**Hand-over after customer visit: covered motorised linear stage, size 125**

The customer supplies automation units to machine builders, who bolt them into transfer and assembly machines. They need a covered, motor-driven stage that moves a load along one level axis. They expect 500 a year at a middle price. Their buyers compare prices, but a stopped machine costs them more.

**Work**
- Stroke 400 mm, payload 30 kg, centred on the table with its centre of mass up to 50 mm above it.
- Must reach 2 m/s within the stroke at full load, and make one stroke every 2 s.
- Repeatability ±0.1 mm.
- A runaway at full speed must be caught inside the unit.

**Fit**
- Base 125 mm wide. Machine beds are tapped M4 in two rows 111 mm apart, on a 38 mm grid. The unit is bolted down from above, with its cover on.
- Tooling plates use M5 screws in two rows 118 mm apart, at 25 and 50 mm either side of the middle, with a 5 mm dowel in the middle of each row.
- Table no higher than 90 mm above the bed.
- Length at most 850 mm, because stations stand in line. From the centre line there is 250 mm free on one side and 90 mm on the other.
- At most 13 kg, so that one fitter can place it.

**Surroundings**
- Indoors, dry, 5 to 40 °C, behind the machine's guards. Screws and swarf dropped from above must not reach the guides or drive.
- 200 V servo supply. Both ends of travel and a reference point must be signalled at 24 V.
- Wearing parts must be replaceable with the base still bolted down.

**Our side**
We are a machining shop. For plastic parts the budget covers one small mould at most, and assembly is by hand at the bench.

---

## What 2 m/s in 400 mm demands

To touch 2 m/s and stop again in 400 mm, the load must accelerate at v²/s = 2²/0.4 = 10 m/s². I estimate the carriage at 1.7 kg. With the payload and the motor's inertia, about 34 kg moves, so the thrust is 340 N. Each stroke takes 0.4 s out of 2 s, so the effective thrust is 340 × √(0.4/2) = 152 N.

## Layout

| Choice | Taken | Alternative | Why it loses |
|---|---|---|---|
| Drive | Toothed belt | Ball screw | A 20 mm lead needs 6,000 rpm. A 16 mm screw with a 13.5 mm root is limited by whirling over 650 mm to about 15.1×10⁷ × 13.5/650² = 4,800 rpm |
| Way out for the carriage | Gaps along both sides, under a closed cover | Slit in the top | Needs a sealing strip that the carriage lifts and lays at every stroke |
| Motor position | Across the travel | In line with the body | 742 + 71 (gearhead) + 92 (motor) = 905 mm, over the 850 allowed |
| Reduction | 3:1 | None | 1.27 N m on a 19.1 mm pitch radius gives 66 N rated |
| | | 5:1 | 3,000 rpm gives only 1.2 m/s |

The base is a channel with walls 13 mm thick and 42 mm high. Its 24 holes for the bed's M4 screws stand in the wall tops, outside the cover, so the stage is bolted down with the cover on.

## Getting the load round the cover

The cover's skirts end 10.5 mm above the walls. The saddle is a closed ring round the cover. Its 7 mm floor runs through both gaps, 2 mm above the walls and 1.5 mm below the skirts. The table comes out at 80 mm.

The cover is in two halves, because in one piece it would need about 230 mm free beyond the idler end to slide out of the saddle. They meet at mid-length on two 8 mm square steel bars, 100 mm long, screwed inside the skirts. A hand that presses on the middle with 50 N bends the cover itself, with its section of 8,200 mm⁴, by 50 × 650³/(48 × 70,000 × 8,200) = 0.5 mm. The bars bend over an effective 40 mm, by 50 × 650/4 × 40/(2 × 210,000 × 341) = 0.0023 rad, which adds 0.4 mm. Of the 1.5 mm between cover and saddle, 0.6 mm is left.

Two size 15 low-profile rails, 63 mm apart, carry two blocks each. The lower belt run passes between them, and the upper one through the saddle, above the carriage plate. In a stop at peak thrust (16 m/s²) the payload's 480 N acts 72 mm above the belt. That is 35 N m over blocks 58 mm apart, or about 300 N a block, plus 74 N of weight.

A keel under the carriage plate bears on the left rail's blocks. The other rail's spacing is taken up in the screw clearances of its blocks.

## Thrust from motor to carriage

The pulley has 24 teeth at 5 mm pitch, so one turn moves the carriage 120 mm.

| | Needed | Given by the 400 W servo and 3:1 gearhead, 90% efficient |
|---|---|---|
| Speed | 2,000 mm/s | 3,000/60 × 120/3 = 2,000 mm/s |
| Effective thrust | 152 N | 1.27 × 3 × 0.9/0.0191 = 180 N |
| Peak thrust | 340 N | 3.8 × 3 × 0.9/0.0191 = 537 N |

The gearhead is rated at 28 N m and sees 10.3. Its plain shaft enters the hollow, slit end of the pulley shaft, and a collar clamps the two. Pulley and shaft are one piece, so there is no key or rubber coupling to add play.

Each belt run is tightened to 550 N, just above the peak thrust, so neither goes slack. In driving, the tight run carries at most 550 + 537 = 1,087 N. Thirteen clamped teeth at 88 N each hold 1,140 N. In braking the gearhead's losses help: at peak torque the belt would pull 3.8 × 3/(0.9 × 0.0191) = 663 N, and 550 + 663 = 1,213 N is more than the clamps hold. The drive's braking torque must therefore be limited to 3 N m, or 524 N, before release. Either pulley sees up to 1,087 + 550 = 1,637 N, which its own pair of ball bearings carries: the smallest, the idler's 6000 at 819 N, last (4,600/819)³ = 177 million turns, or 29,500 h at one stroke every 2 s.

The idler sits in a yoke that two jack screws draw back. It has 2.5 mm of adjustment either way.

## Ends of travel

The bumpers allow 425 mm, which leaves 12 and 13 mm beyond the stroke. Each limit sensor trips 10 mm before contact. At 16 m/s² that distance stops only √(2 × 16 × 0.010) = 0.57 m/s, less the reaction time. The limits therefore serve homing and jogging, and at working speed the controller brakes inside the stroke.

In a runaway, the moving 34 kg bring ½ × 34 × 2² = 68 J, and a motor still driving adds 537 × 0.0126 = 7 J. A pair of urethane bumpers at an estimated 940 N/mm takes it in √(2 × 75,000/940) = 12.6 mm, and the carriage meets nothing else for 18 mm. The force peaks near 12 kN.

## Pieces and how they are made

| Pieces | Material | Process at 500 a year | What it asks of the shape |
|---|---|---|---|
| Base, cover, saddle, sensor rail | 6063-T6 | Extruded, sawn, milled where needed, anodised | Constant section; stock on the base's and saddle's working faces |
| Carriage plate, toothed plate, belt clamps, bearing retainer | 6061-T6 | Milled from plate or flat bar | Inside corners with a cutter's radius |
| Drive housing, motor mount, end block, yoke | 6061-T6 | Milled from billet or bar | Both bearing seats of the housing reached in one set-up |
| Drive pulley shaft, idler axle | C45 | Turned, bearing seats ground; pulley teeth hobbed | Seats open to the wheel |
| Idler pulley | 6061-T6 | Turned, hobbed | Edges that can be rolled over the flanges |
| Pulley flanges | DC01 | Laser cut, then flared and pierced in a press tool | One thickness |
| Sensor brackets, flag | DC01 | Laser cut and bent | Holes near a bend drilled afterwards |
| Nut plates, joint bars | S235 | Sawn, tapped | Plain bar |
| Two end caps | ABS | One mould; one cap is then drilled | Symmetrical, so that it fits both ends |

Rails, blocks, belt, bearings, servo, gearhead, collar, bumpers, sensors and connectors are bought.

## Leads that never move

The three slotted sensors stand still and a steel flag on the saddle passes through them, so no cable travels. They slide along a T-slot in the base wall for setting. Their leads lie in the sensor rail, enter the body through a grommet and end at three M8 sockets in the drive-end cap. The motor has separate power and encoder leads.

## Assembly and service

1. Rails, blocks, carriage plate, saddle and toothed plate go onto the base.
2. Motor, gearhead, mount, housing and pulley shaft are built as one unit on the bench. The collar is tightened before the mount's screws, so that the gearhead centres on the shaft. The unit is lowered onto two dowels and screwed down from above.
3. End block and idler follow. The belt is threaded, clamped and tightened.
4. Drive cap and sensors are fitted. The drive-end half of the cover is set down on the idler side of the saddle, slides through it to its place and takes the joint bars. The other half is lowered over them, and the last cap closes it.

For service the carriage stands at the drive end. The idler-end half of the cover lifts off; the other slides into its place and follows. Belt, idler, drive unit, carriage and rails then come out the way they went in, with the base left on its bed.

## Check against the brief

| Target | Verdict |
|---|---|
| Stroke 400 mm | Met: 425 mm between bumpers |
| 30 kg payload | To be tested: about 370 N on the worst block; rail life still to be worked out from the catalogue |
| 2 m/s, one stroke every 2 s | Met by calculation, with no speed in hand at the motor's rated 3,000 rpm: 340 N of 537 peak, 152 N of 180 rated. Guide friction and the brushes' drag, still to be measured, may add 537 − 340 = 197 N; as drag helps in braking, the effective thrust is then √((340² + 197²) × 0.4/2) = 176 N |
| ±0.1 mm | To be tested: 10 arcmin in the gearhead is 0.056 mm at the belt, and there is no linear scale |
| Runaway caught | To be tested: the 12 kN peak also tips the carriage, and blocks and end fixings need inspection afterwards. Before release they must be worked out for it, as only one of the housing's two dowels bears along the travel |
| Base width, bed and table holes | Met: 125 mm wide; bed holes 111 mm apart on a 38 mm grid; table holes 118 mm apart, at 25 and 50 mm, with dowel holes in the middle |
| Table up to 90 mm | Met: 80 mm |
| Length up to 850 mm | Met: 751 mm over the sockets, about 770 with the motor's plugs. The M8 plugs for the sockets, not in the model yet, must fit into 850 − 742 − 40 = 68 mm behind the cap |
| 250 and 90 mm to the sides | Met: 219 and 79 mm |
| 13 kg | About 12.3 kg estimated; to be weighed |
| Dropped parts kept out | Missed: the skirts overlap the walls by 2 mm, but a part that bounces off a wall top can enter the 10.5 mm gap. Before release a brush strip must close each gap. Its seat has to be worked out, as the saddle leaves only 2 mm above the walls and 1.5 mm below the skirts; how well it keeps parts out, and its drag and wear at 2 m/s, are to be tested. The joint of the cover also leaves a slit of 0.3 mm across the top, over rails and belt, through which fine swarf can fall. Before release a strip of 0.1 mm adhesive foil must close it, to be renewed at each service; the saddle then clears it by 1.5 − 0.1 = 1.4 mm |
| 5 to 40 °C | To be worked out and tested: from 20 to 40 °C the base grows (23 − 12) × 10⁻⁶ × 20 × 657.5 = 0.14 mm more than the belt's steel cords, and the added tension may use up the clamps' 5%; at 5 °C the belt loses tension, and a run may go slack at peak thrust |
| 200 V supply, 24 V signals | Met: 200 V motor; two limits and home at 24 V |
| Service on the bed | Met by calculation: both halves of the cover lift off within the stage's own length. The idler-end cap and the jack screws need about 40 mm in front of them, and the 850 mm allowed leave 850 − 770 = 80 mm, of which the M8 plugs may take up to 40 mm. How straight the joined halves stand is to be measured |
| One mould, hand assembly | Met: one mould for both caps; screws and press fits at the bench |
| Middle price | Not costed; to be priced at 500 a year before release |

These weak spots remain:
- The side gaps are open to fine dust and splash; the brush test must include fine swarf.
- The belt clamps have only 5% in hand over the worst belt pull in driving; they need more teeth, or the drive a lower peak torque.
- There is no holding brake, so the stage is for level use only.

The model that follows still has open side gaps, and no foil over the joint of the cover.

design.py (build123d, millimetres) builds the pieces and their assembly, and ends with product, the parts list, where each made piece names the folder of its shop programs. Its other words: bodies: what moves as one, the first standing still; joins: how the copies of a body hold; joints: a tree, each at 0 in the pose drawn; flexible: thin and springy; stops: copies that meet at the end of a range; couples: gears, screws, belts and cables; cables: drawn only; order: each copy with the way it comes from, and how far; show: about six seconds of the product at work; stands: false if it is held, hung or bolted down; mounted: what a wall, door or bench holds; in_place: wound, tied or threaded where it sits; carries: the load of its use; yearly: how many are made in a year; spec: the ratings, loads, sizes and flows of such a product; drives: what moves each axis; tools: tool points with their payload; unit: two parts of one bought reducer or screw; tolerances: datums, sizes and fits that matter, by piece. Part 1 of 2:

FILE: design.py
"""Covered belt-driven linear module, size 125, stroke 400, with a straight side motor."""
import math

from build123d import *

# x runs across the body toward the sensors, y along the travel from the idler end, z up.

# Metric coarse threads and their holes
PITCH = {3: 0.5, 4: 0.7, 5: 0.8, 6: 1}
TAP_DRILL = {3: 2.5, 4: 3.3, 5: 4.2, 6: 5}
CLEAR = {3: 3.4, 4: 4.5, 5: 5.5}
COUNTERBORE = {3: 6.5, 4: 8, 5: 9.5}
CAP_HEAD = {4: (7, 3), 5: (8.5, 4)}  # ISO 4762: head and key
DRILL_POINT = 140
LEAD_IN = 0.5
DOWEL_D, DOWEL_L, DOWEL_SEAT, DOWEL_SLOT_L = 5, 16, 6, 6.5
THREAD = {3: 7, 4: 8, 5: 12, 6: 9.5}  # depth of blind threads


def four(a, b):
    """The corners of a rectangle about the origin."""
    return [(-a, -b), (a, -b), (a, b), (-a, b)]


def on_circle(pcd, start):
    """Four places on a pitch circle."""
    return [(pcd / 2 * math.cos(math.radians(start + 90 * k)), pcd / 2 * math.sin(math.radians(start + 90 * k))) for k in range(4)]


# Base
BASE_W, BASE_L, BASE_H = 125, 730, 42
CAP_T = 6
BASE_Y, BASE_END = CAP_T, CAP_T + BASE_L
SIDE = BASE_W / 2
WALL_X, WALL_R = 49.5, 4
FLOOR, SPINE_H = 10, 1.5  # floor, and the strip whose edges locate the rails
GUTTER_W, GUTTER_D = 3, 1
RELIEF_W, RELIEF_D = 28, 4  # under the floor
TOE_Z, TOE_H, TOE_D = 3, 5, 2  # groove along the foot of each wall
SLOT_Z, SLOT_MOUTH, SLOT_W, SLOT_LIP, SLOT_D = 22.5, 3.4, 6, 1.5, 4  # T-slot for DIN 562 M3 square nuts
FIX_X, FIX_Y, FIX_PITCH, FIX_DEPTH = 55.5, 27, 38, 11
FIX_HOLES = [(s * FIX_X, FIX_Y + k * FIX_PITCH) for s in (-1, 1) for k in (0, 1, 2, 4, 6, 7, 8, 9, 10, 12, 14, 16)]
LEAD_HOLE_D, LEAD_HOLE_Y, LEAD_HOLE_Z = 9, 649, 14  # way through the wall for the sensor leads and their plugs

# Size 15 low profile rails and narrow blocks (EG15)
RAIL_X, RAIL_Y, RAIL_W, RAIL_H, RAIL_L = 31.5, 68, 15, 12.5, 580
RAIL_PITCH, RAIL_FIRST, RAIL_BORE_D, RAIL_BORE_DEPTH = 60, 20, 7.5, 5.3
RAIL_HOLES = [RAIL_FIRST + k * RAIL_PITCH for k in range((RAIL_L - RAIL_FIRST) // RAIL_PITCH + 1)]
BLOCK_W, BLOCK_L, BLOCK_STEEL, BLOCK_H, BLOCK_GAP, BLOCK_Y, BLOCK_THREAD = 34, 57, 40, 24, 4.5, 29, 6
BLOCK_HOLES = four(13, 13)
BLOCKS = four(RAIL_X, BLOCK_Y)
SPINE_W = 2 * RAIL_X - RAIL_W

# Cover
COVER_W, COVER_TOP, COVER_SHOULDER, COVER_SKIRT, COVER_T, COVER_R = 103, 75, 65, 52.5, 2, 3.5
COVER_PLAY = 0.3  # to each cap, and between the halves
COVER_L = (BASE_L - 3 * COVER_PLAY) / 2  # of each half; in one piece the cover could not leave the saddle within the stage's length
COVER_JOINT_Y = BASE_Y + BASE_L / 2
CROWN_R = ((COVER_W / 2) ** 2 + (COVER_TOP - COVER_SHOULDER) ** 2) / (2 * (COVER_TOP - COVER_SHOULDER))
COVER_LINE_X, COVER_LINE_R = 35, 0.5
COVER_SEAT, COVER_RIB_W = 69, 10  # flat ribs that rest on end block and drive housing
COVER_SCREW_X, COVER_SCREW_Y, COVER_HEAD_Z = 16, (12, 661), 73.4
CSK_D = {3: 6.7, 4: 9}  # ISO 10642
JOINT_W, JOINT_L, JOINT_Z, JOINT_SCREW_Y = 8, 100, 57.5, (10, 40)  # square bars inside the skirts join the halves

# Carriage
SADDLE_Y, SADDLE_W, SADDLE_L, SADDLE_Z, TABLE_Z = 558.5, 130, 116, 44, 80
SADDLE_FLOOR, TUNNEL_GAP, SADDLE_EDGE = 7, 1.5, 1
NOTCH_W, BRIDGE_L, NOTCH_R = 54, 26, 4.5
TABLE_X, TABLE_PITCH, TABLE_THREAD, TABLE_PIN_DEPTH = 59, 25, 10, 8
TABLE_HOLES = [(s * TABLE_X, k * TABLE_PITCH) for s in (-1, 1) for k in (-2, -1, 1, 2)]
TABLE_PINS = [(-TABLE_X, 0), (TABLE_X, 0)]
SADDLE_SCREWS = four(21, 52.5)
SADDLE_DOWELS = [(-17.5, -32.5), (-17.5, 32.5)]  # on one side, so that the saddle fits one way round; they also place the toothed plate
PLATE_W, PLATE_Z, PLATE_R, PLATE_BORE_DEPTH = 97, FLOOR + BLOCK_H, 2, 4.5
PLATE_LEDGE_X, PLATE_LEDGE_Y, POCKET_R = 40, 47, 4.5  # the ledges stop short of the ends, where the bumpers land
KEEL_X, KEEL_H = (BLOCK_W / 2 - RAIL_X, RAIL_X - BLOCK_W / 2 - 1), 2.5  # its left flank bears on the master rail's blocks
PLATE_T = SADDLE_Z - PLATE_Z
PLATE_HOLES = [(x + u, y + v) for x, y in BLOCKS for u, v in BLOCK_HOLES]

# AT5 belt and 24-tooth pulleys
AXIS_Z, DRIVE_Y, CENTRES = 39, 698.5, 657.5
IDLER_Y = DRIVE_Y - CENTRES
BELT_PITCH, BELT_W, BELT_BACK, TOOTH_H, TOOTH_TIP, FLANK = 5, 25, 1.5, 1.2, 2.5, 25
TEETH, PULLEY_D, PULLEY_W, GROOVE_DEPTH, GROOVE_W = 24, 37, 28, 1.3, 2.7
PITCH_R = TEETH * BELT_PITCH / (2 * math.pi)
FLANGE_D, FLANGE_T, FLANGE_SEAT_D, FLANGE_PLAY, FLANGE_FLARE, FLANGE_BEND = 42, 1, 31, 0.1, 12, 3
LIP_D, LIP_T = 32.4, 0.5  # the seat's edge, rolled over the flange
HUB_W = 32
IDLER_WEB_D, IDLER_PRESS = 22, 0.025  # tight seats (within P7): the outer rings turn, and the aluminium grows more than they do when warm
# Each end of the belt is held over 13 teeth at 88 N each, 1140 N; the tight run carries 1090 N at most
CLAMP_W, CLAMP_TEETH, CLAMP_TOP, CLAMP_SQUEEZE, CLAMP_CHANNEL = 44, 13, 65, 0.3, 25.6
GRIP_L = CLAMP_TEETH * BELT_PITCH
CLAMP_L, CLAMP_Y = GRIP_L - 1, GRIP_L / 2
CLAMP_HOLES = four(17, 11.5)
TONGUE_W, TONGUE_Y, DOWEL_PLAY = 32, 47.5, 0.2  # the toothed plate's ends pass between the saddle screws
CLAMP_Z, BELT_Z = SADDLE_Z + SADDLE_FLOOR, AXIS_Z + PULLEY_D / 2
CLAMP_SCREWS = [(x, s * CLAMP_Y + y) for s in (-1, 1) for x, y in CLAMP_HOLES]

# Bumpers, on the seats of end block and housing
# A pair gives 940 N/mm, and takes the 63 J of the payload at full speed in 12 mm; for 18 mm the carriage meets nothing else, and its blocks stay on the rails
BUMPER_D, BUMPER_L, BUMPER_TIP_D, BUMPER_STUD, BUMPER_X, BUMPER_Z = 20, 20, 16, 8, 34, 42
END_ARM_Y, HOUSING_Y, SEAT_TOP = RAIL_Y - 0.5, RAIL_Y + RAIL_L + 0.5, BUMPER_Z + BUMPER_D / 2
NIPPLE_Z, NIPPLE_ROOM_D, NIPPLE_ROOM = BLOCK_H - 5.5, 6, 3.5

# Drive end
LOCATING_BEARING, FLOATING_BEARING = (25, 47, 12, 32), (20, 42, 12, 27)  # 6005 and 6004: bore, outside, width, inner ring
SEAT_FIT = 0.01  # within k6
LOCATING_X, FLOATING_X, LOCATING_ABUTMENT, FLOATING_ABUTMENT, SHOULDER_D = 20.5, -29.5, 29, 25, 43
CLIP_GROOVE_D, CLIP_GROOVE_W, CLIP_T, CLIP_X = 23.9, 1.3, 1.2, LOCATING_X + LOCATING_BEARING[2]  # DIN 471 25 x 1.2
# The collar closes the slit end of the pulley shaft on the gearhead's shaft: 30 N m without play, against 10.3 at the peak
COLLAR_BORE, COLLAR_D, COLLAR_L, COLLAR_OFFSET = 18, 36, 13, 13.5
COLLAR_X, SHAFT_END_X = FLOATING_X - 1 - COLLAR_L, CLIP_X + 3
SHAFT_BORE_DEPTH, SHAFT_SLIT = 24, 1.5
PINCH_SEAT, PINCH_SLIT, PINCH_Z = 3, 1, COLLAR_L / 2  # clamp screw across a slit hub
HOUSING_FACE_X, CHEEK_X, WING_X, WING_Y, WING_Z = -47.5, 36, BUMPER_X + BUMPER_D / 2, 663, 31  # the sensor leads pass under the wing
CHANNEL_W, HOUSING_ROOF, ROOF_X, ROOF_Y, ROOF_RAMP_L, ROOF_RAMP = 37, 63, 21.5, 654.5, 4, 30  # the ramp lifts the cover as it slides home
HOUSING_HIGH, HOUSING_LOW, HOUSING_LOW_X, COLLAR_WAY_D = 66, 63.5, -40, 10
HOUSING_SCREWS = [(s * x, y) for x, y in ((26.5, 656.5), (29.5, 727.5)) for s in (-1, 1)]
HOUSING_DOWELS = [(-41, 656.5), (-41, 717.5)]  # the second stands in a slot that points to the first
RETAINER_W, RETAINER_H, RETAINER_R, RETAINER_T, RETAINER_BORE, RETAINER_PLAY, END_FLOAT = 48, 52, 4, 3, 42, 0.1, 0.1
RETAINER_HOLES = four(17, 21.5)
RETAINER_SPIGOT = CHEEK_X - CLIP_X - END_FLOAT

# Motor mount
MOUNT_W, MOUNT_L, MOUNT_R, MOUNT_X = 68, 73, 1.5, -53
MOUNT_GROOVE_TOP, MOUNT_GROOVE_W, MOUNT_GROOVE_D = 5, 4, 2
MOUNT_NOSE, MOUNT_NOSE_H = HOUSING_FACE_X - MOUNT_X, 2 * (HOUSING_LOW - AXIS_Z)  # reaches in under the cover
MOUNT_FLOOR, MOUNT_ROOM, MOUNT_BORE, MOUNT_THROAT, MOUNT_SPIGOT, SPIGOT_PLAY = 8.5, 61, 60.6, 36, 3, 0.04
MOUNT_SCREWS, MOUNT_GRIP, MOUNT_THREAD = four(29, 19), 8, 13.5
WALL_CUT_Y, WALL_CUT_Z, WALL_CUT_R, WALL_STEP_Z = DRIVE_Y - MOUNT_W / 2 - 0.5, AXIS_Z - MOUNT_W / 2 - 0.5, 6.5, 12
SKIRT_CUT_X, SKIRT_CUT_Y, SKIRT_CUT_R = -48.5, WALL_CUT_Y - 2, 4.5  # the mount passes the cover's skirt

# Size 60 planetary gearhead (PLE60: pilot 40, four M5 on a circle of 52, plain shaft 14 x 35, square motor flange), inside the mount
GEAR_RATIO, GEAR_D, GEAR_L, GEAR_FLANGE_L, GEAR_FLANGE_R = 3, 60, 71, 24, 6
GEAR_PILOT, GEAR_PILOT_L, GEAR_SHAFT, GEAR_SHAFT_L, GEAR_NECK, GEAR_NECK_L = 40, 3, 14, 35, 17, 5
GEAR_SCREWS, GEAR_THREAD, GEAR_GRIP = on_circle(52, 45), 8, 3.3
GEAR_X = HOUSING_FACE_X - MOUNT_FLOOR
MOTOR_X = GEAR_X - GEAR_L
INPUT_X, INPUT_D, INPUT_L, INPUT_OFFSET = MOTOR_X + 6, 30, 28, 11
POCKET_DEPTH, POCKET_CORNER = GEAR_FLANGE_L - 0.5, GEAR_FLANGE_R + 0.5  # in the mount, for the motor flange

# 60 mm servo motor (pilot 50, four M5 on a circle of 70, shaft 14 x 30)
MOTOR_W, MOTOR_L, MOTOR_FLANGE, MOTOR_RELIEF, ENCODER_L = 60, 92, 7, 18.5, 22
MOTOR_PILOT, MOTOR_PILOT_L, MOTOR_SHAFT, MOTOR_SHAFT_L, ROTOR_D = 50, 3, 14, 30, 36
MOTOR_HOLES = on_circle(70, 45)
PLUG_X, PLUG_D, PLUG_L = (INPUT_X + PINCH_Z, -66), 6, 5  # two plugged holes in the mount's top; the outer one leads to the gearhead's input clamp
EARTH_X, EARTH_Z, EARTH_THREAD, LUG_T, LUG_L = MOTOR_X + 35, AXIS_Z - 25, 10.5, 0.8, 16  # earth screw in the mount's rear face
POWER_LEAD_X, ENCODER_LEAD_X = MOTOR_X - 22, MOTOR_X - 80

# Idler end
IDLER_BEARING = (10, 26, 8, 15.1)  # 6000 C3
END_WALL_T, END_W, END_CROWN_X, END_SHOULDER, END_R, END_HOOK_T = 11, 97, 27, 58, 6.5, 12
YOKE_W, YOKE_Y, YOKE_L, YOKE_FOOT, YOKE_GAP, YOKE_ARM, YOKE_TOP, YOKE_PLAY, YOKE_TRAVEL = 74, 21, 31, 6, 35, 9, 50, 0.2, 2.5
YOKE_SLOT_X, YOKE_SCREW_PITCH = 32, 16
YOKE_SLOT_L = YOKE_SCREW_PITCH + 2 * YOKE_TRAVEL + CLEAR[5]
YOKE_SCREWS = [(x, YOKE_Y + YOKE_L / 2 + y) for x, y in four(YOKE_SLOT_X, YOKE_SCREW_PITCH / 2)]
ARM_X, END_ARM_X = (YOKE_GAP + YOKE_ARM) / 2, 43
END_SCREWS = [(s * END_ARM_X, y) for s in (-1, 1) for y in (24, 59)]
END_DOWELS = [(-END_ARM_X, 41), (END_ARM_X, 41)]  # the second stands in a slot that points to the first
JACK_Z, JACK_SEAT, JACK_THREAD = 24, 5.5, 20
# The axle's collar is shut in between the two bearings, and the belt draws its ends into the open seats of the yoke
AXLE_L, AXLE_PLAY, AXLE_END_D, AXLE_COLLAR_D, AXLE_FLOAT, AXLE_MOUTH = YOKE_GAP + 2 * YOKE_ARM, 0.02, 8, 14, 0.2, 8.5
SET_SCREW_L = 5

# End caps
CAP_PROUD, CAP_WALL, CAP_DRAFT, CAP_EDGE, CAP_FILLET = 0.6, 2.2, 1.5, 0.8, 0.6
CAP_SCREWS = [(s * x, z) for x, z in ((22.25, 34), (8, 66)) for s in (-1, 1)]
CAP_BOSS_D, CAP_RECESS_D, CAP_RECESS, CAP_HOLE_D = 10, 6.4, 2, 3.8
SOCKET_X, SOCKET_Z, SOCKET_D, SOCKET_HOLE_D = 43, (18, 34, 50), 8, 8.2  # an M8 socket for each sensor

# Sensor rail, sensors and flag
DUCT_Y, DUCT_L, DUCT_W, DUCT_Z, DUCT_TOP, DUCT_LIP_Z, DUCT_LIP_W, DUCT_T = 9, 640, 12.5, 1, 15, 8, 3, 1.5
DUCT_SCREW_Y, DUCT_SCREW_Z = (46, 236, 426, 616), 11.5
DUCT_NOTCH_L, DUCT_NOTCH_Z = 8, 8  # round the grommet
SENSOR_X, SENSOR_Z, SENSOR_Y = 72, 17, (97, 540, 562)  # limit, home, limit
SENSOR_W, SENSOR_T, SENSOR_H, SENSOR_SLOT, SENSOR_SLOT_Z, SENSOR_FOOT_L, SENSOR_FOOT_T = 13.4, 6, 12, 5, 5, 8, 3
SENSOR_HOLE_Y = -7
SENSOR_HOLES = [(-3.5, SENSOR_HOLE_Y), (3.5, SENSOR_HOLE_Y)]
SENSOR_PLUG, SENSOR_PLUG_AT, SENSOR_PLUG_IN = (6, 3, 8), (-2, 0.5), 4  # from below, into the sensor's own socket
NUT_PLATE_L, NUT_PLATE_W, NUT_PLATE_T = 13, 6, 4  # takes the sensor's screws, under the bracket
BRACKET_T, BRACKET_R, BRACKET_W, BRACKET_TOP, BRACKET_FROM, BRACKET_TO, BRACKET_SCREW_Y = 1.5, 1, 16.5, 27, -18.5, -1.5, -14.5
FLAG_T, FLAG_R, FLAG_W, FLAG_Y, FLAG_TOP, FLAG_JOG_Z = 2, 1, 13, -5, 52, 41
FLAG_SCREWS = [(FLAG_Y - 3.25, 48), (FLAG_Y + 3.25, 48)]
BLADE_L, BLADE_Z, BLADE_H = 60, 24, 8  # trips each limit just beyond the stroke, 10 before the bumpers
NUT_W, NUT_T = 5.5, 1.8  # DIN 562 M3

# Travel from bumper to bumper, about the carriage's place
TRAVEL = (END_ARM_Y + BUMPER_L + SADDLE_L / 2 - SADDLE_Y, HOUSING_Y - BUMPER_L - SADDLE_L / 2 - SADDLE_Y)

ON_BASE = (Align.CENTER, Align.CENTER, Align.MIN)
HANGING = (Align.CENTER, Align.CENTER, Align.MAX)
UP, DOWN, RIGHT, LEFT, FRONT, REAR = (0, 0, 1), (0, 0, -1), (1, 0, 0), (-1, 0, 0), (0, -1, 0), (0, 1, 0)


def facing(way, x, y, z):
    """A place whose z points that way."""
    return Plane((x, y, z), z_dir=way).location


def across(x, y):
    """A place on a pulley's axis: its z points to +x, its x along the travel, its y up."""
    return Plane((x, y, AXIS_Z), x_dir=REAR, z_dir=RIGHT).location


def outline(corners, plane=Plane.XY):
    """A sketch through corners (u, v) or (u, v, radius)."""
    with BuildSketch(plane) as sketch:
        Polygon(*[c[:2] for c in corners], align=None)
        for u, v, radius in (c for c in corners if len(c) == 3):
            fillet(sketch.vertices().sort_by_distance((u, v, 0))[0], radius)
    return sketch.sketch


def symmetric(half):
    """The corners of the right half, and their mirror images."""
    return half + [(-c[0], *c[1:]) for c in reversed(half)]


def turned(profile):
    """A solid of revolution about z, through (radius, z)."""
    with BuildPart() as solid:
        revolve(outline(profile, Plane.XZ), Axis.Z)
    return solid.part


def point_length(d):
    return d / 2 / math.tan(math.radians(DRILL_POINT / 2))


def drilled_depth(d, thread):
    """A blind thread is drilled three pitches deeper."""
    return thread + 3 * PITCH[d]


def tapped(d, thread):
    """A blind tapped hole, with its tap drill's run-out and point."""
    core, deep = TAP_DRILL[d] / 2, drilled_depth(d, thread)
    return turned([(0, 0), (d / 2, 0), (d / 2, -thread), (core, -thread), (core, -deep), (0, -deep - point_length(2 * core))])


def drilled(d, depth):
    """A blind hole that ends in the drill's point."""
    return turned([(0, 0), (d / 2, 0), (d / 2, -depth), (0, -depth - point_length(d))])


def pin_hole(depth):
    """A blind reamed hole for a dowel, with its lead-in."""
    r, core, deep = DOWEL_D / 2, DOWEL_D / 2 - 0.1, depth + 1
    return turned([(0, 0), (r + 0.3, 0), (r, -0.3), (r, -depth), (core, -depth), (core, -deep), (0, -deep - point_length(2 * core))])


def bore(d, depth, lead_in=0.0):
    """A flat-bottomed or through hole."""
    mouth = [(d / 2 + lead_in, 0), (d / 2, -lead_in)] if lead_in else [(d / 2, 0)]
    return turned([(0, 0), *mouth, (d / 2, -depth), (0, -depth)])


def counterbored(d, recess, depth):
    """A clearance hole with room for a cap screw's head."""
    return turned([(0, 0), (COUNTERBORE[d] / 2, 0), (COUNTERBORE[d] / 2, -recess), (CLEAR[d] / 2, -recess), (CLEAR[d] / 2, -depth), (0, -depth)])


def holes(shape, way, places):
    """Sinks that hole into the part being built, at each place on a face that looks that way."""
    with Locations(*[facing(way, *p) for p in places]):
        add(shape, mode=Mode.SUBTRACT)


def cut_box(x0, x1, y0, y1, z0, z1):
    """Mills a step out of the part being built."""
    with Locations(((x0 + x1) / 2, (y0 + y1) / 2, (z0 + z1) / 2)):
        Box(abs(x1 - x0), abs(y1 - y0), abs(z1 - z0), mode=Mode.SUBTRACT)


def cut_dowel_seats(places):
    """In the underside of the part being built: a hole for the first dowel, and for the second a slot that points to it."""
    (x0, y0), (x1, y1) = places
    depth = DOWEL_L - DOWEL_SEAT + 1
    holes(pin_hole(depth), DOWN, [(x0, y0, FLOOR)])
    with BuildSketch(Plane((x1, y1, FLOOR))) as slot:
        SlotOverall(DOWEL_SLOT_L, DOWEL_D, rotation=math.degrees(math.atan2(y1 - y0, x1 - x0)))
    extrude(slot.sketch, depth, dir=UP, mode=Mode.SUBTRACT)


def crown(gap, bottom, radius):
    """The cover's outline, larger by gap, down to bottom."""
    half, r = COVER_W / 2 + gap, CROWN_R + gap
    shoulder = COVER_TOP - CROWN_R + math.sqrt(r * r - half * half)
    with BuildSketch() as sketch:
        with BuildLine():
            Polyline((-half, shoulder), (-half, bottom), (half, bottom), (half, shoulder))
            ThreePointArc((half, shoulder), (0, COVER_TOP + gap), (-half, shoulder))
        make_face()
        fillet(sketch.vertices().group_by(Axis.Y)[-1], radius)
    return sketch.sketch


# ---------------------------------------------------------------- base and cover

def base_section(stock=0.0):
    """The channel; as extruded it has stock on the underside, the floor and the rails' shoulders."""
    lip, back, gutter = SIDE - SLOT_LIP, SIDE - SLOT_D, FLOOR - GUTTER_D
    return outline(symmetric([
        (RELIEF_W / 2, RELIEF_D, 2), (RELIEF_W / 2, 1), (RELIEF_W / 2 + 1 + stock, -stock), (SIDE - 1 - stock, -stock), (SIDE, 1),
        (SIDE, TOE_Z, 0.5), (SIDE - TOE_D, TOE_Z, 0.5), (SIDE - TOE_D, TOE_Z + TOE_H, 0.5), (SIDE, TOE_Z + TOE_H, 0.5),
        (SIDE, SLOT_Z - SLOT_MOUTH / 2, 0.5), (lip, SLOT_Z - SLOT_MOUTH / 2), (lip, SLOT_Z - SLOT_W / 2), (back, SLOT_Z - SLOT_W / 2, 0.4),
        (back, SLOT_Z + SLOT_W / 2, 0.4), (lip, SLOT_Z + SLOT_W / 2), (lip, SLOT_Z + SLOT_MOUTH / 2), (SIDE, SLOT_Z + SLOT_MOUTH / 2, 0.5),
        (SIDE, BASE_H, WALL_R), (WALL_X, BASE_H, 1), (WALL_X, gutter, 0.5), (WALL_X - GUTTER_W, gutter, 0.5),
        (WALL_X - GUTTER_W, FLOOR + stock), (SPINE_W / 2 + stock, FLOOR + stock), (SPINE_W / 2 + stock, FLOOR + SPINE_H)]))


def wall_cut_corners():
    """Where the motor mount passes the wall."""
    return [(-SIDE - 20, WALL_CUT_Y), (HOUSING_FACE_X, WALL_CUT_Y, WALL_CUT_R), (HOUSING_FACE_X, BASE_END + 10), (-SIDE - 20, BASE_END + 10)]


def make_base():
    with BuildPart() as base:
        extrude(Plane.XZ.offset(-BASE_Y) * base_section(), BASE_L, dir=REAR)
        for y0, y1 in ((BASE_Y, RAIL_Y), (RAIL_Y + RAIL_L, BASE_END)):  # flat seats for the two ends
            cut_box(-RAIL_X, RAIL_X, y0, y1, FLOOR, BASE_H)
        extrude(outline(wall_cut_corners(), Plane.XY.offset(WALL_CUT_Z)), BASE_H, dir=UP, mode=Mode.SUBTRACT)
        cut_box(-SIDE, -WALL_X, WALL_CUT_Y, BASE_END, WALL_STEP_Z, BASE_H)
        holes(counterbored(4, FIX_DEPTH, BASE_H), UP, [(x, y, BASE_H) for x, y in FIX_HOLES])
        holes(bore(4, FLOOR), UP, [(s * RAIL_X, RAIL_Y + y, FLOOR) for s in (-1, 1) for y in RAIL_HOLES])
        holes(bore(5, FLOOR), UP, [(x, y, FLOOR) for x, y in YOKE_SCREWS + END_SCREWS + HOUSING_SCREWS])
        holes(pin_hole(DOWEL_SEAT), UP, [(x, y, FLOOR) for x, y in END_DOWELS + HOUSING_DOWELS])
        holes(tapped(3, THREAD[3]), RIGHT, [(SIDE, y, DUCT_SCREW_Z) for y in DUCT_SCREW_Y])
        holes(bore(LEAD_HOLE_D, SIDE - WALL_X), RIGHT, [(SIDE, LEAD_HOLE_Y, LEAD_HOLE_Z)])
    return base.part


def cover_section():
    with BuildSketch() as sketch:
        add(crown(0, COVER_SKIRT, COVER_R))
        add(crown(-COVER_T, COVER_SKIRT - 1, COVER_R - COVER_T), mode=Mode.SUBTRACT)
        fillet(sketch.vertices().group_by(Axis.Y)[0], COVER_T / 4)
        with Locations((-COVER_SCREW_X, COVER_SEAT), (COVER_SCREW_X, COVER_SEAT)):
            Rectangle(COVER_RIB_W, COVER_TOP - COVER_SEAT - COVER_T, align=(Align.CENTER, Align.MIN))
        line_z = COVER_TOP - CROWN_R + math.sqrt(CROWN_R ** 2 - COVER_LINE_X ** 2) + COVER_LINE_R / 3
        with Locations((-COVER_LINE_X, line_z), (COVER_LINE_X, line_z)):
            Circle(COVER_LINE_R, mode=Mode.SUBTRACT)
    return sketch.sketch


def skirt_cut_corners():
    return [(-SIDE, SKIRT_CUT_Y), (SKIRT_CUT_X, SKIRT_CUT_Y, SKIRT_CUT_R), (SKIRT_CUT_X, BASE_END + 10), (-SIDE, BASE_END + 10)]


def make_cover(end):
    """The half over the idler (-1) or over the drive (1)."""
    rise = COVER_TOP - COVER_HEAD_Z
    countersunk = turned([(0, rise), (CSK_D[4] / 2 + rise, rise), (CLEAR[4] / 2, (CLEAR[4] - CSK_D[4]) / 2), (CLEAR[4] / 2, COVER_SEAT - COVER_HEAD_Z), (0, COVER_SEAT - COVER_HEAD_Z)])
    flush = turned([(0, 0), (CSK_D[3] / 2, 0), (CLEAR[3] / 2, (CLEAR[3] - CSK_D[3]) / 2), (CLEAR[3] / 2, -COVER_T), (0, -COVER_T)])
    start = BASE_Y + COVER_PLAY if end < 0 else COVER_JOINT_Y + COVER_PLAY / 2
    with BuildPart() as cover:
        extrude(Plane.XZ.offset(-start) * cover_section(), COVER_L, dir=REAR)
        if end > 0:
            extrude(outline(skirt_cut_corners(), Plane.XY.offset(COVER_SKIRT)), COVER_TOP - COVER_SKIRT, dir=UP, mode=Mode.SUBTRACT)
        holes(countersunk, UP, [(s * COVER_SCREW_X, COVER_SCREW_Y[0 if end < 0 else 1], COVER_HEAD_Z) for s in (-1, 1)])
        for side, way in ((-1, LEFT), (1, RIGHT)):
            holes(flush, way, [(side * COVER_W / 2, COVER_JOINT_Y + end * y, JOINT_Z) for y in JOINT_SCREW_Y])
    return cover.part


def make_joint_bar():
    """Joins the two halves of the cover, inside a skirt."""
    with BuildPart() as bar:
        Box(JOINT_W, JOINT_L, JOINT_W)
        holes(bore(3, JOINT_W), RIGHT, [(JOINT_W / 2, s * y, 0) for s in (-1, 1) for y in JOINT_SCREW_Y])
    return bar.part


def cap_outline(inset=0.0):
    with BuildSketch() as sketch:
        add(outline(symmetric([(SIDE - inset, inset, 3 - inset), (SIDE - inset, BASE_H - inset, WALL_R - inset)])))
        add(crown(CAP_PROUD - inset, BASE_H / 2, COVER_R + CAP_PROUD - inset))
        fillet([v for v in sketch.vertices() if abs(v.Y - BASE_H + inset) < 0.01 and abs(v.X) < SIDE - WALL_R - 1], 1.5 + inset)
    return sketch.sketch


def make_end_cap():
    """A shallow shell; its rim lies on z = 0."""
    depth, lean = CAP_T - CAP_WALL, math.tan(math.radians(CAP_DRAFT))
    boss = turned([(0, 0), (CAP_BOSS_D / 2, 0), (CAP_BOSS_D / 2 + depth * lean, depth), (0, depth)])
    seat = CAP_T - CAP_RECESS
    screw_hole = turned([(0, CAP_T), (CAP_RECESS_D / 2 + CAP_RECESS * lean, CAP_T), (CAP_RECESS_D / 2, seat, CAP_FILLET / 2),
                         (CAP_HOLE_D / 2 + seat * lean, seat), (CAP_HOLE_D / 2, 0), (0, 0)])
    with BuildPart() as hollow:
        extrude(cap_outline(CAP_WALL), depth, dir=UP, taper=CAP_DRAFT)
        with Locations(*CAP_SCREWS):
            add(boss, mode=Mode.SUBTRACT)
        fillet(hollow.faces().sort_by(Axis.Z)[-1].edges(), CAP_FILLET)
    with BuildPart() as cap:
        extrude(cap_outline(), CAP_T, dir=UP, taper=CAP_DRAFT)
        fillet(cap.faces().sort_by(Axis.Z)[-1].edges(), CAP_EDGE)
        add(hollow, mode=Mode.SUBTRACT)
        with Locations(*CAP_SCREWS):
            add(screw_hole, mode=Mode.SUBTRACT)
    return cap.part


def make_drive_cap():
    """The end cap, drilled for the sensor sockets."""
    with BuildPart() as cap:
        add(make_end_cap())
        holes(bore(SOCKET_HOLE_D, CAP_T), UP, [(-SOCKET_X, z, CAP_T) for z in SOCKET_Z])
    return cap.part


# ---------------------------------------------------------------- carriage

def saddle_section(stock=0.0):
    """A closed profile round the cover; as extruded it has stock on table and underside."""
    with BuildSketch() as sketch:
        add(outline(symmetric([(SADDLE_W / 2, SADDLE_Z - stock), (SADDLE_W / 2, TABLE_Z + stock)])))
        add(crown(TUNNEL_GAP, CLAMP_Z, COVER_R + TUNNEL_GAP), mode=Mode.SUBTRACT)
        fillet([v for v in sketch.vertices() if abs(v.Y - CLAMP_Z) < 0.01], 1)
    return sketch.sketch


def notch_corners(end):
    """One of the two notches over the belt clamps; end is -1 or 1."""
    return symmetric([(NOTCH_W / 2, end * (SADDLE_L / 2 + 12)), (NOTCH_W / 2, end * BRIDGE_L / 2, NOTCH_R)])


def make_saddle():
    with BuildPart() as saddle:
        extrude(Plane.XZ * saddle_section(), SADDLE_L / 2, both=True)
        chamfer([edge for edge in saddle.edges().filter_by(Axis.Z) if abs(edge.center().X) > TABLE_X], SADDLE_EDGE)
        for end in (-1, 1):
            extrude(outline(notch_corners(end), Plane.XY.offset(TABLE_Z)), TABLE_Z - COVER_SEAT, dir=DOWN, mode=Mode.SUBTRACT)
        holes(tapped(5, TABLE_THREAD), UP, [(x, y, TABLE_Z) for x, y in TABLE_HOLES])
        holes(pin_hole(TABLE_PIN_DEPTH), UP, [(x, y, TABLE_Z) for x, y in TABLE_PINS])
        holes(bore(CLEAR[5], SADDLE_FLOOR), UP, [(x, y, CLAMP_Z) for x, y in SADDLE_SCREWS])
        holes(bore(4, SADDLE_FLOOR), UP, [(x, y, CLAMP_Z) for x, y in CLAMP_SCREWS])
        holes(bore(DOWEL_D, SADDLE_FLOOR, 0.3), DOWN, [(x, y, SADDLE_Z) for x, y in SADDLE_DOWELS])
        holes(tapped(3, THREAD[3]), RIGHT, [(SADDLE_W / 2, y, z) for y, z in FLAG_SCREWS])
    return saddle.part


def ledge_corners(side):
    """The ledge for an outer row of block screws; side is -1 or 1."""
    inner, outer = side * PLATE_LEDGE_X, side * (PLATE_W / 2 + 8)
    return [(outer, -PLATE_LEDGE_Y), (inner, -PLATE_LEDGE_Y, POCKET_R), (inner, PLATE_LEDGE_Y, POCKET_R), (outer, PLATE_LEDGE_Y)]


def make_carriage_plate():
    (left, right), c = KEEL_X, LEAD_IN
    keel = [(left, 0), (left, c - KEEL_H), (left + c, -KEEL_H), (right - c, -KEEL_H), (right, c - KEEL_H), (right, 0)]
    with BuildPart() as plate:
        with BuildSketch():
            RectangleRounded(PLATE_W, SADDLE_L, PLATE_R)
        extrude(amount=PLATE_T)
        extrude(outline(keel, Plane.XZ), SADDLE_L / 2, both=True)
        for side in (-1, 1):
            extrude(outline(ledge_corners(side), Plane.XY.offset(PLATE_T)), PLATE_BORE_DEPTH, dir=DOWN, mode=Mode.SUBTRACT)
        holes(counterbored(4, PLATE_BORE_DEPTH, PLATE_T), UP, [(x, y, PLATE_T) for x, y in PLATE_HOLES])
        holes(bore(5, PLATE_T), UP, [(x, y, PLATE_T) for x, y in SADDLE_SCREWS])
        holes(pin_hole(DOWEL_SEAT), UP, [(x, y, PLATE_T) for x, y in SADDLE_DOWELS])
    return plate.part


def tooth_corners(width, depth):
    """A belt tooth or its groove: (along, down from the land)."""
    root = width / 2 + depth * math.tan(math.radians(FLANK))
    return [(-root, 0), (-width / 2, depth), (width / 2, depth), (root, 0)]


def toothed_plate_plan():
    quarter = [(CLAMP_W / 2, TONGUE_Y, 1), (TONGUE_W / 2, TONGUE_Y, POCKET_R), (TONGUE_W / 2, GRIP_L, 1)]
    return symmetric([(x, -y, r) for x, y, r in reversed(quarter)] + quarter)


def make_toothed_plate():
    """One plate takes both ends of the belt, which meet in its middle."""
    top = BELT_Z - CLAMP_Z
    with BuildPart() as groove:
        extrude(outline([(u, top - v) for u, v in tooth_corners(GROOVE_W, GROOVE_DEPTH)], Plane.YZ), CLAMP_W / 2, both=True)
    with BuildPart() as plate:
        extrude(outline(toothed_plate_plan()), top, dir=UP)
        with GridLocations(0, BELT_PITCH, 1, 2 * CLAMP_TEETH):
            add(groove, mode=Mode.SUBTRACT)
        holes(bore(CLEAR[4], top), DOWN, [(x, y, 0) for x, y in CLAMP_SCREWS])
        holes(bore(DOWEL_D + DOWEL_PLAY, top), DOWN, [(x, y, 0) for x, y in SADDLE_DOWELS])
    return plate.part


def make_clamp_plate():
    with BuildPart() as plate:
        with BuildSketch():
            RectangleRounded(CLAMP_W, CLAMP_L, 1)
        extrude(amount=CLAMP_TOP - BELT_Z)
        cut_box(-CLAMP_CHANNEL / 2, CLAMP_CHANNEL / 2, -CLAMP_L, CLAMP_L, 0, BELT_BACK - CLAMP_SQUEEZE)
        holes(bore(CLEAR[4], CLAMP_TOP - BELT_Z), DOWN, [(x, y, 0) for x, y in CLAMP_HOLES])
    return plate.part


# ---------------------------------------------------------------- drive end

def housing_plan():
    """The housing's outline from above, about the pulley's axis."""
    front, rear = HOUSING_Y - DRIVE_Y, BASE_END - DRIVE_Y
    return [(HOUSING_FACE_X, front, 1), (WING_X, front, 1), (WING_X, rear, 1), (HOUSING_FACE_X, rear, 1)]


def roof_corners():
    """The wall behind the bumpers' seats, with the nose of the roof in its middle."""
    wing, nose = WING_Y - DRIVE_Y, ROOF_Y - DRIVE_Y
    return symmetric([(ROOF_X, nose, 1), (ROOF_X, wing, POCKET_R), (SIDE, wing)][::-1])


def make_drive_housing():
    """One stepped bore holds both bearings and the mount's spigot; the pulley shaft goes in from the retainer's side."""
    front, rear, wing, nose = (y - DRIVE_Y for y in (HOUSING_Y, BASE_END, WING_Y, ROOF_Y))
    width, drop = CHEEK_X - HOUSING_FACE_X, ROOF_RAMP_L * math.tan(math.radians(ROOF_RAMP))
    with BuildPart() as housing:
        extrude(outline(housing_plan(), Plane.XY.offset(FLOOR)), COVER_SEAT - FLOOR, dir=UP)
        cut_box(-CHANNEL_W / 2, CHANNEL_W / 2, front, rear, FLOOR, HOUSING_ROOF)
        for side in (-1, 1):
            cut_box(side * ROOF_X, side * SIDE, front, rear, HOUSING_HIGH, COVER_SEAT)
        cut_box(HOUSING_LOW_X, -SIDE, front, rear, HOUSING_LOW, COVER_SEAT)
        extrude(outline(roof_corners() + [(-SIDE, front), (SIDE, front)], Plane.XY.offset(SEAT_TOP)), COVER_SEAT - SEAT_TOP, dir=UP, mode=Mode.SUBTRACT)
        extrude(outline([(nose, COVER_SEAT - drop), (nose + ROOF_RAMP_L, COVER_SEAT), (nose, COVER_SEAT)], Plane.YZ), ROOF_X, both=True, mode=Mode.SUBTRACT)
        cut_box(CHEEK_X, SIDE, wing, rear, FLOOR, COVER_SEAT)
        cut_box(CHEEK_X, SIDE, front, wing, FLOOR, WING_Z)
        holes(bore(LOCATING_BEARING[1], CHEEK_X - LOCATING_X, LEAD_IN), RIGHT, [(CHEEK_X, 0, AXIS_Z)])
        holes(bore(SHOULDER_D, CHEEK_X), RIGHT, [(CHEEK_X, 0, AXIS_Z)])
        for way, x in ((RIGHT, -CHANNEL_W / 2), (LEFT, HOUSING_FACE_X)):
            holes(bore(FLOATING_BEARING[1], -HOUSING_FACE_X / 2, LEAD_IN), way, [(x, 0, AXIS_Z)])
        holes(counterbored(5, width - MOUNT_GRIP, width), RIGHT, [(CHEEK_X, y, AXIS_Z + z) for y, z in MOUNT_SCREWS])
        holes(tapped(4, THREAD[4]), RIGHT, [(CHEEK_X, y, AXIS_Z + z) for y, z in RETAINER_HOLES])
        holes(bore(CLEAR[5], SEAT_TOP - FLOOR), UP, [(x, y - DRIVE_Y, SEAT_TOP) for x, y in HOUSING_SCREWS])
        holes(bore(COUNTERBORE[5], HOUSING_HIGH - SEAT_TOP), UP, [(x, y - DRIVE_Y, HOUSING_HIGH) for x, y in HOUSING_SCREWS[2:]])
        cut_dowel_seats([(x, y - DRIVE_Y) for x, y in HOUSING_DOWELS])
        holes(bore(4, COVER_SEAT - HOUSING_ROOF), UP, [(s * COVER_SCREW_X, COVER_SCREW_Y[1] - DRIVE_Y, COVER_SEAT) for s in (-1, 1)])
        holes(bore(COLLAR_WAY_D, HOUSING_HIGH - AXIS_Z), UP, [(COLLAR_X + PINCH_Z, COLLAR_OFFSET, HOUSING_HIGH)])
        holes(tapped(6, THREAD[6]), FRONT, [(s * BUMPER_X, front, BUMPER_Z) for s in (-1, 1)])
        holes(drilled(NIPPLE_ROOM_D, NIPPLE_ROOM), FRONT, [(s * RAIL_X, front, FLOOR + NIPPLE_Z) for s in (-1, 1)])
        holes(tapped(3, THREAD[3]), REAR, [(x, rear, z) for x, z in CAP_SCREWS])
    return housing.part


def make_bearing_retainer():
    """Its spigot shuts the locating bearing's outer ring in against the housing's shoulder."""
    spigot = (LOCATING_BEARING[1] - RETAINER_PLAY) / 2
    with BuildPart() as retainer:
        with BuildSketch():
            RectangleRounded(RETAINER_W, RETAINER_H, RETAINER_R)
        extrude(amount=RETAINER_T)
        add(turned([(0, 0), (spigot, 0), (spigot, LEAD_IN - RETAINER_SPIGOT), (spigot - LEAD_IN, -RETAINER_SPIGOT), (0, -RETAINER_SPIGOT)]))
        holes(bore(RETAINER_BORE, RETAINER_T + RETAINER_SPIGOT), UP, [(0, 0, RETAINER_T)])
        holes(bore(CLEAR[4], RETAINER_T), UP, [(x, y, RETAINER_T) for x, y in RETAINER_HOLES])
    return retainer.part


def pulley_profile(rolled):
    """One end of a pulley's outside, from its teeth to its end face. Rolling turns the seat's edge into a lip of the same volume."""
    seat, lip, face, end = FLANGE_SEAT_D / 2, LIP_D / 2, PULLEY_W / 2 + FLANGE_T, HUB_W / 2
    root = math.sqrt(((end - face) * seat ** 2 - LIP_T * lip ** 2) / (end - face - LIP_T))
    edge = [(seat, face), (lip, face), (lip, face + LIP_T), (root, face + LIP_T), (root, end)] if rolled else [(seat, end)]
    return [(PULLEY_D / 2, PULLEY_W / 2), (seat, PULLEY_W / 2), *edge]


def mirrored(profile):
    return [(r, -z) for r, z in profile]


def both_ends(half):
    return half + mirrored(half)[::-1]


def cut_teeth():
    """Hobs the AT5 grooves into the pulley being built."""
    groove = outline([(PULLEY_D / 2 + 1 - v, u) for u, v in tooth_corners(GROOVE_W, GROOVE_DEPTH + 1)])
    with BuildSketch() as grooves, PolarLocations(0, TEETH):
        add(groove)
    extrude(grooves.sketch, PULLEY_W / 2, both=True, mode=Mode.SUBTRACT)


def shaft_motor_end(rolled, stock=0.0):
    """From the teeth to the slit end; as turned, the bearing's seat has stock for grinding."""
    seat, sleeve, abutment, c = (FLOATING_BEARING[0] + SEAT_FIT) / 2, COLLAR_BORE / 2, FLOATING_ABUTMENT / 2, LEAD_IN
    shoulder, step = FLOATING_X + FLOATING_BEARING[2], COLLAR_X + COLLAR_L
    return mirrored(pulley_profile(rolled)) + [(abutment, -HUB_W / 2), (abutment, shoulder), (seat + stock, shoulder), (seat + stock, step + c + stock), (seat - c, step),
                                               (sleeve, step), (sleeve, COLLAR_X + c), (sleeve - c, COLLAR_X)]


def shaft_retainer_end(rolled, stock=0.0):
    seat, abutment, c = (LOCATING_BEARING[0] + SEAT_FIT) / 2, LOCATING_ABUTMENT / 2, LEAD_IN
    return pulley_profile(rolled) + [(abutment, HUB_W / 2), (abutment, LOCATING_X), (seat + stock, LOCATING_X), (seat + stock, SHAFT_END_X - c - stock), (seat - c, SHAFT_END_X)]


def make_drive_pulley_shaft(rolled=True):
    """Pulley and shaft in one piece; its hollow end takes the gearhead's shaft."""
    with BuildPart() as shaft:
        add(turned([(0, COLLAR_X), *shaft_motor_end(rolled)[::-1], *shaft_retainer_end(rolled), (0, SHAFT_END_X)]))
        cut_teeth()
        holes(bore(GEAR_SHAFT, SHAFT_BORE_DEPTH, LEAD_IN), DOWN, [(0, 0, COLLAR_X)])
        holes(drilled(GEAR_SHAFT - 1, SHAFT_BORE_DEPTH + 0.5), DOWN, [(0, 0, COLLAR_X)])
        with Locations((0, 0, COLLAR_X)), PolarLocations(0, 2, angular_range=180):
            Box(COLLAR_BORE + 1, SHAFT_SLIT, COLLAR_L, align=ON_BASE, mode=Mode.SUBTRACT)
        with BuildSketch(Plane.XY.offset(CLIP_X)):
            Circle(LOCATING_ABUTMENT / 2)
            Circle(CLIP_GROOVE_D / 2, mode=Mode.SUBTRACT)
        extrude(amount=CLIP_GROOVE_W, mode=Mode.SUBTRACT)
    return shaft.part


def idler_pulley_profile(rolled):
    r, face, floor = (IDLER_BEARING[1] - IDLER_PRESS) / 2, HUB_W / 2, HUB_W / 2 - IDLER_BEARING[2]
    return pulley_profile(rolled) + [(r + LEAD_IN, face), (r, face - LEAD_IN), (r, floor), (IDLER_WEB_D / 2, floor)]


def make_idler_pulley(rolled=True):
    with BuildPart() as pulley:
        add(turned(both_ends(idler_pulley_profile(rolled))))
        cut_teeth()
    return pulley.part


def flange_face(side, inner, outer):
    """The belt's side (0) or the far side (1) of a flange, between two radii; it flares from the tips of the teeth outward."""
    flare, z = math.radians(FLANGE_FLARE), side * FLANGE_T
    knee = PULLEY_D / 2 - z * math.tan(flare / 2)
    return [(inner, z), (knee, z, FLANGE_BEND + FLANGE_T - z), (outer, z + (outer - knee) * math.tan(flare))]


def make_pulley_flange():
    inner, outer = (FLANGE_SEAT_D + FLANGE_PLAY) / 2, FLANGE_D / 2
    with BuildPart() as flange:
        add(turned(flange_face(0, inner, outer) + flange_face(1, inner, outer)[::-1]))
    return flange.part


def make_motor_mount():
    """A square sleeve round the gearhead. Its face toward the housing lies on z = 0; y is up."""
    half, spigot, end = MOUNT_W / 2, (FLOATING_BEARING[1] - SPIGOT_PLAY) / 2, -MOUNT_NOSE - MOUNT_L
    with BuildPart() as mount:
        with BuildSketch():
            RectangleRounded(MOUNT_W, MOUNT_W, MOUNT_R)
        extrude(amount=end)
        add(turned([(0, 0), (spigot, 0), (spigot, MOUNT_SPIGOT - LEAD_IN), (spigot - LEAD_IN, MOUNT_SPIGOT), (0, MOUNT_SPIGOT)]))
        for side in (-1, 1):
            cut_box(-half, half, side * MOUNT_NOSE_H / 2, side * half, -MOUNT_NOSE, 0)
            cut_box(side * (half - MOUNT_GROOVE_D), side * half, half - MOUNT_GROOVE_TOP - MOUNT_GROOVE_W, half - MOUNT_GROOVE_TOP, end, 0)
        with BuildSketch(Plane.XY.offset(end)):
            RectangleRounded(MOUNT_ROOM, MOUNT_ROOM, POCKET_CORNER)
        extrude(amount=POCKET_DEPTH, mode=Mode.SUBTRACT)
        holes(bore(MOUNT_BORE, -end - MOUNT_FLOOR), DOWN, [(0, 0, end)])
        holes(bore(GEAR_PILOT, GEAR_PILOT_L + 0.5, LEAD_IN), DOWN, [(0, 0, -MOUNT_FLOOR)])
        holes(bore(MOUNT_THROAT, MOUNT_FLOOR + MOUNT_SPIGOT), DOWN, [(0, 0, -MOUNT_FLOOR)])
        holes(counterbored(5, MOUNT_FLOOR - GEAR_GRIP, MOUNT_FLOOR), UP, [(x, y, 0) for x, y in GEAR_SCREWS])
        holes(tapped(5, MOUNT_THREAD), UP, [(x, y, 0) for x, y in MOUNT_SCREWS])
        holes(tapped(4, EARTH_THREAD), RIGHT, [(half, EARTH_Z - AXIS_Z, EARTH_X - HOUSING_FACE_X)])
        holes(bore(PLUG_D, half / 2), REAR, [(INPUT_OFFSET, half, x - HOUSING_FACE_X) for x in PLUG_X])
    return mount.part


# ---------------------------------------------------------------- idler end

def yoke_room():
    """The right half of the end block's inside: round the hook that carries a bumper, and along the yoke's guide."""
    inner, hook, arm = YOKE_W / 2 + YOKE_PLAY, BUMPER_X - BUMPER_D / 2, END_ARM_Y - BASE_Y
    return [(hook, arm), (hook, arm - END_HOOK_T, 0.5), (inner, arm - END_HOOK_T, END_R), (inner, END_WALL_T, END_R)]


def make_end_block():
    arm = END_ARM_Y - BASE_Y
    with BuildPart() as block:
        extrude(outline(symmetric([(END_W / 2, 0, 1), (END_W / 2, arm, 0.5), *yoke_room()]), Plane.XY.offset(FLOOR)), COVER_SEAT - FLOOR, dir=UP)
        for side in (-1, 1):
            cut_box(side * END_CROWN_X, side * SIDE, 0, arm, END_SHOULDER, COVER_SEAT)
        cut_box(-SIDE, SIDE, END_WALL_T, arm, SEAT_TOP, COVER_SEAT)
        holes(bore(CLEAR[5], SEAT_TOP - FLOOR), UP, [(x, y - BASE_Y, SEAT_TOP) for x, y in END_SCREWS])
        cut_dowel_seats([(x, y - BASE_Y) for x, y in END_DOWELS])
        holes(tapped(4, THREAD[4]), UP, [(s * COVER_SCREW_X, COVER_SCREW_Y[0] - BASE_Y, COVER_SEAT) for s in (-1, 1)])
        holes(counterbored(5, JACK_SEAT, END_WALL_T), FRONT, [(s * ARM_X, 0, JACK_Z) for s in (-1, 1)])
        holes(bore(3, END_WALL_T), FRONT, [(x, 0, z) for x, z in CAP_SCREWS])
        for hole in (bore(6, THREAD[6]), bore(TAP_DRILL[6], END_HOOK_T + END_R)):
            holes(hole, REAR, [(s * BUMPER_X, arm, BUMPER_Z) for s in (-1, 1)])
        holes(drilled(NIPPLE_ROOM_D, NIPPLE_ROOM), REAR, [(s * RAIL_X, arm, FLOOR + NIPPLE_Z) for s in (-1, 1)])
    return block.part


def yoke_plan():
    return symmetric([(YOKE_W / 2, 0, END_R), (YOKE_W / 2, YOKE_L, END_R)])


def make_idler_yoke():
    axle, foot, mouth, c = IDLER_Y - YOKE_Y, FLOOR + YOKE_FOOT, AXLE_MOUTH / 2, 2 * LEAD_IN
    way_in = [(y, AXIS_Z + z) for y, z in both_ends([(0, mouth + c), (c, mouth), (axle, mouth)])]
    with BuildPart() as yoke:
        extrude(outline(yoke_plan(), Plane.XY.offset(FLOOR)), YOKE_TOP - FLOOR, dir=UP)
        for x0, x1 in ((-YOKE_W, -AXLE_L / 2), (-YOKE_GAP / 2, YOKE_GAP / 2), (AXLE_L / 2, YOKE_W)):
            cut_box(x0, x1, 0, YOKE_L, foot, YOKE_TOP)
        with BuildSketch(Plane.XY.offset(FLOOR)):
            with Locations((-YOKE_SLOT_X, YOKE_L / 2), (YOKE_SLOT_X, YOKE_L / 2)):
                SlotOverall(YOKE_SLOT_L, CLEAR[5], rotation=90)
        extrude(amount=YOKE_FOOT, mode=Mode.SUBTRACT)
        holes(bore(AXLE_END_D, AXLE_L), RIGHT, [(AXLE_L / 2, axle, AXIS_Z)])
        extrude(outline(way_in, Plane.YZ), AXLE_L / 2, both=True, mode=Mode.SUBTRACT)
        holes(bore(4, YOKE_TOP - AXIS_Z), UP, [(s * ARM_X, axle, YOKE_TOP) for s in (-1, 1)])
        holes(tapped(5, JACK_THREAD), FRONT, [(s * ARM_X, 0, JACK_Z) for s in (-1, 1)])
    return yoke.part


def idler_axle_profile(stock=0.0):
    """From the collar to one end; as turned, the bearing's seat has stock for grinding."""
    seat, pin, end, c = (IDLER_BEARING[0] - AXLE_PLAY) / 2, (AXLE_END_D - AXLE_PLAY) / 2, AXLE_L / 2, 0.3
    collar, shoulder = HUB_W / 2 - IDLER_BEARING[2] - AXLE_FLOAT / 2, YOKE_GAP / 2 - AXLE_FLOAT
    return [(AXLE_COLLAR_D / 2, collar), (seat + stock, collar), (seat + stock, shoulder - c - stock), (seat - c, shoulder), (pin, shoulder), (pin, end - LEAD_IN), (pin - LEAD_IN, end), (0, end)]


def make_idler_axle():
    with BuildPart() as axle:
        add(turned(both_ends(idler_axle_profile())))
    return axle.part


# ---------------------------------------------------------------- sensing

def sensor_rail_section():
    t, lip = DUCT_T, DUCT_W - DUCT_LIP_W
    return outline([(0, DUCT_Z, 0.5), (DUCT_W, DUCT_Z, 1), (DUCT_W, DUCT_LIP_Z, 1), (lip, DUCT_LIP_Z, 0.5), (lip, DUCT_LIP_Z - t, 0.5), (DUCT_W - t, DUCT_LIP_Z - t, 0.4),
                    (DUCT_W - t, DUCT_Z + t, 0.4), (t, DUCT_Z + t, 0.4), (t, DUCT_TOP, 0.5), (0, DUCT_TOP, 0.5)])


def make_sensor_rail():
    with BuildPart() as rail:
        extrude(Plane.XZ * sensor_rail_section(), DUCT_L, dir=REAR)
        cut_box(0, DUCT_T, DUCT_L - DUCT_NOTCH_L, DUCT_L, DUCT_NOTCH_Z, DUCT_TOP)
        holes(bore(CLEAR[3], DUCT_T), LEFT, [(0, y - DUCT_Y, DUCT_SCREW_Z) for y in DUCT_SCREW_Y])
    return rail.part


def make_sensor_bracket():
    """Its back lies on x = 0, and its shelf's top on z = 0."""
    t, top = BRACKET_T, BRACKET_TOP - SENSOR_Z
    section = [(0, top), (0, -t, BRACKET_R + t), (BRACKET_W, -t), (BRACKET_W, 0), (t, 0, BRACKET_R), (t, top)]
    with BuildPart() as bracket:
        extrude(outline(section, Plane.XZ.offset(-BRACKET_FROM)), BRACKET_TO - BRACKET_FROM, dir=REAR)
        holes(bore(CLEAR[3], t), LEFT, [(0, BRACKET_SCREW_Y, SLOT_Z - SENSOR_Z)])
        holes(bore(CLEAR[3], t), UP, [(SENSOR_X - SIDE + x, y, 0) for x, y in SENSOR_HOLES])
    return bracket.part


def make_nut_plate():
    with BuildPart() as plate:
        Box(NUT_PLATE_L, NUT_PLATE_W, NUT_PLATE_T)
        holes(bore(3, NUT_PLATE_T), UP, [(x, 0, NUT_PLATE_T / 2) for x, _ in SENSOR_HOLES])
    return plate.part

def make_sensor_flag():
    """Its tab lies on x = 0."""
    t, r, out, end = FLAG_T, FLAG_R, SENSOR_X - SADDLE_W / 2 - FLAG_T / 2, FLAG_Y + FLAG_W / 2
    section = [(0, FLAG_TOP), (0, FLAG_JOG_Z - t, r + t), (out, FLAG_JOG_Z - t, r), (out, BLADE_Z), (out + t, BLADE_Z), (out + t, FLAG_JOG_Z, r + t), (t, FLAG_JOG_Z, r), (t, FLAG_TOP)]
    with BuildPart() as flag:
        extrude(outline(section, Plane.XZ.offset(-end)), FLAG_W, dir=FRONT)
        with Locations((out, end, BLADE_Z)):
            Box(t, BLADE_L, BLADE_H, align=(Align.MIN, Align.MAX, Align.MIN))
        holes(bore(CLEAR[3], t), LEFT, [(0, y, z) for y, z in FLAG_SCREWS])
    return flag.part


# ---------------------------------------------------------------- bought units

def rail_section(gap=0.0):
    """The rail's head and waist; the block closes round it with that gap."""
    half, waist = RAIL_W / 2 + gap, RAIL_W / 2 - 2 + gap
    return symmetric([(half, 0), (half, 3.5), (waist, 5), (waist, 7), (half, 9), (half, RAIL_H - 1.5), (half - 1.5, RAIL_H + gap)])


def make_guide_rail():
    hole = turned([(0, 0), (RAIL_BORE_D / 2, 0), (RAIL_BORE_D / 2, -RAIL_BORE_DEPTH), (CLEAR[4] / 2, -RAIL_BORE_DEPTH), (CLEAR[4] / 2, -RAIL_H), (0, -RAIL_H)])
    with BuildPart() as rail:
        extrude(outline(rail_section(), Plane.XZ), RAIL_L, dir=REAR)
        holes(hole, UP, [(0, y, RAIL_H) for y in RAIL_HOLES])
    return rail.part


def make_guide_block():
    with BuildPart() as block:
        with Locations((0, 0, BLOCK_GAP)):
            Box(BLOCK_W, BLOCK_STEEL, BLOCK_H - BLOCK_GAP, align=ON_BASE)
            Box(BLOCK_W - 1, BLOCK_L, BLOCK_H - BLOCK_GAP - 0.6, align=ON_BASE)  # ball returns and wipers
        with Locations(facing(REAR, 0, BLOCK_L / 2, NIPPLE_Z)):  # grease nipple
            add(turned([(0, 0), (3, 0), (3, 2), (1.5, 2), (1.5, 3), (2.2, 4), (1.5, 5.5), (0, 5.5)]))
        extrude(outline(rail_section(0.04), Plane.XZ), BLOCK_L, both=True, mode=Mode.SUBTRACT)
        holes(bore(4, BLOCK_THREAD), UP, [(x, y, BLOCK_H) for x, y in BLOCK_HOLES])
    return block.part


def make_timing_belt():
    """About the drive pulley's axis."""
    r, wrap = PULLEY_D / 2, TEETH * BELT_PITCH / 2

    def inner_point(s, depth):
        """s runs along the pitch line, from the top of the drive pulley toward the idler."""
        s %= 2 * (CENTRES + wrap)
        way = 1 if s < CENTRES + wrap else -1
        s %= CENTRES + wrap
        turn = math.pi * max(s - CENTRES, 0) / wrap
        return (way * (CENTRES / 2 - min(s, CENTRES) - (r - depth) * math.sin(turn)) - CENTRES / 2, way * (r - depth) * math.cos(turn))

    count = round(2 * (CENTRES + wrap) / BELT_PITCH)
    with BuildPart() as belt:
        with BuildSketch():
            with Locations((-CENTRES / 2, 0)):
                SlotCenterToCenter(CENTRES, 2 * (r + BELT_BACK))
            Polygon(*[inner_point((k + 0.5) * BELT_PITCH + u, v) for k in range(count) for u, v in tooth_corners(TOOTH_TIP, TOOTH_H)], align=None, mode=Mode.SUBTRACT)
        extrude(amount=BELT_W, dir=UP)
    return belt.part
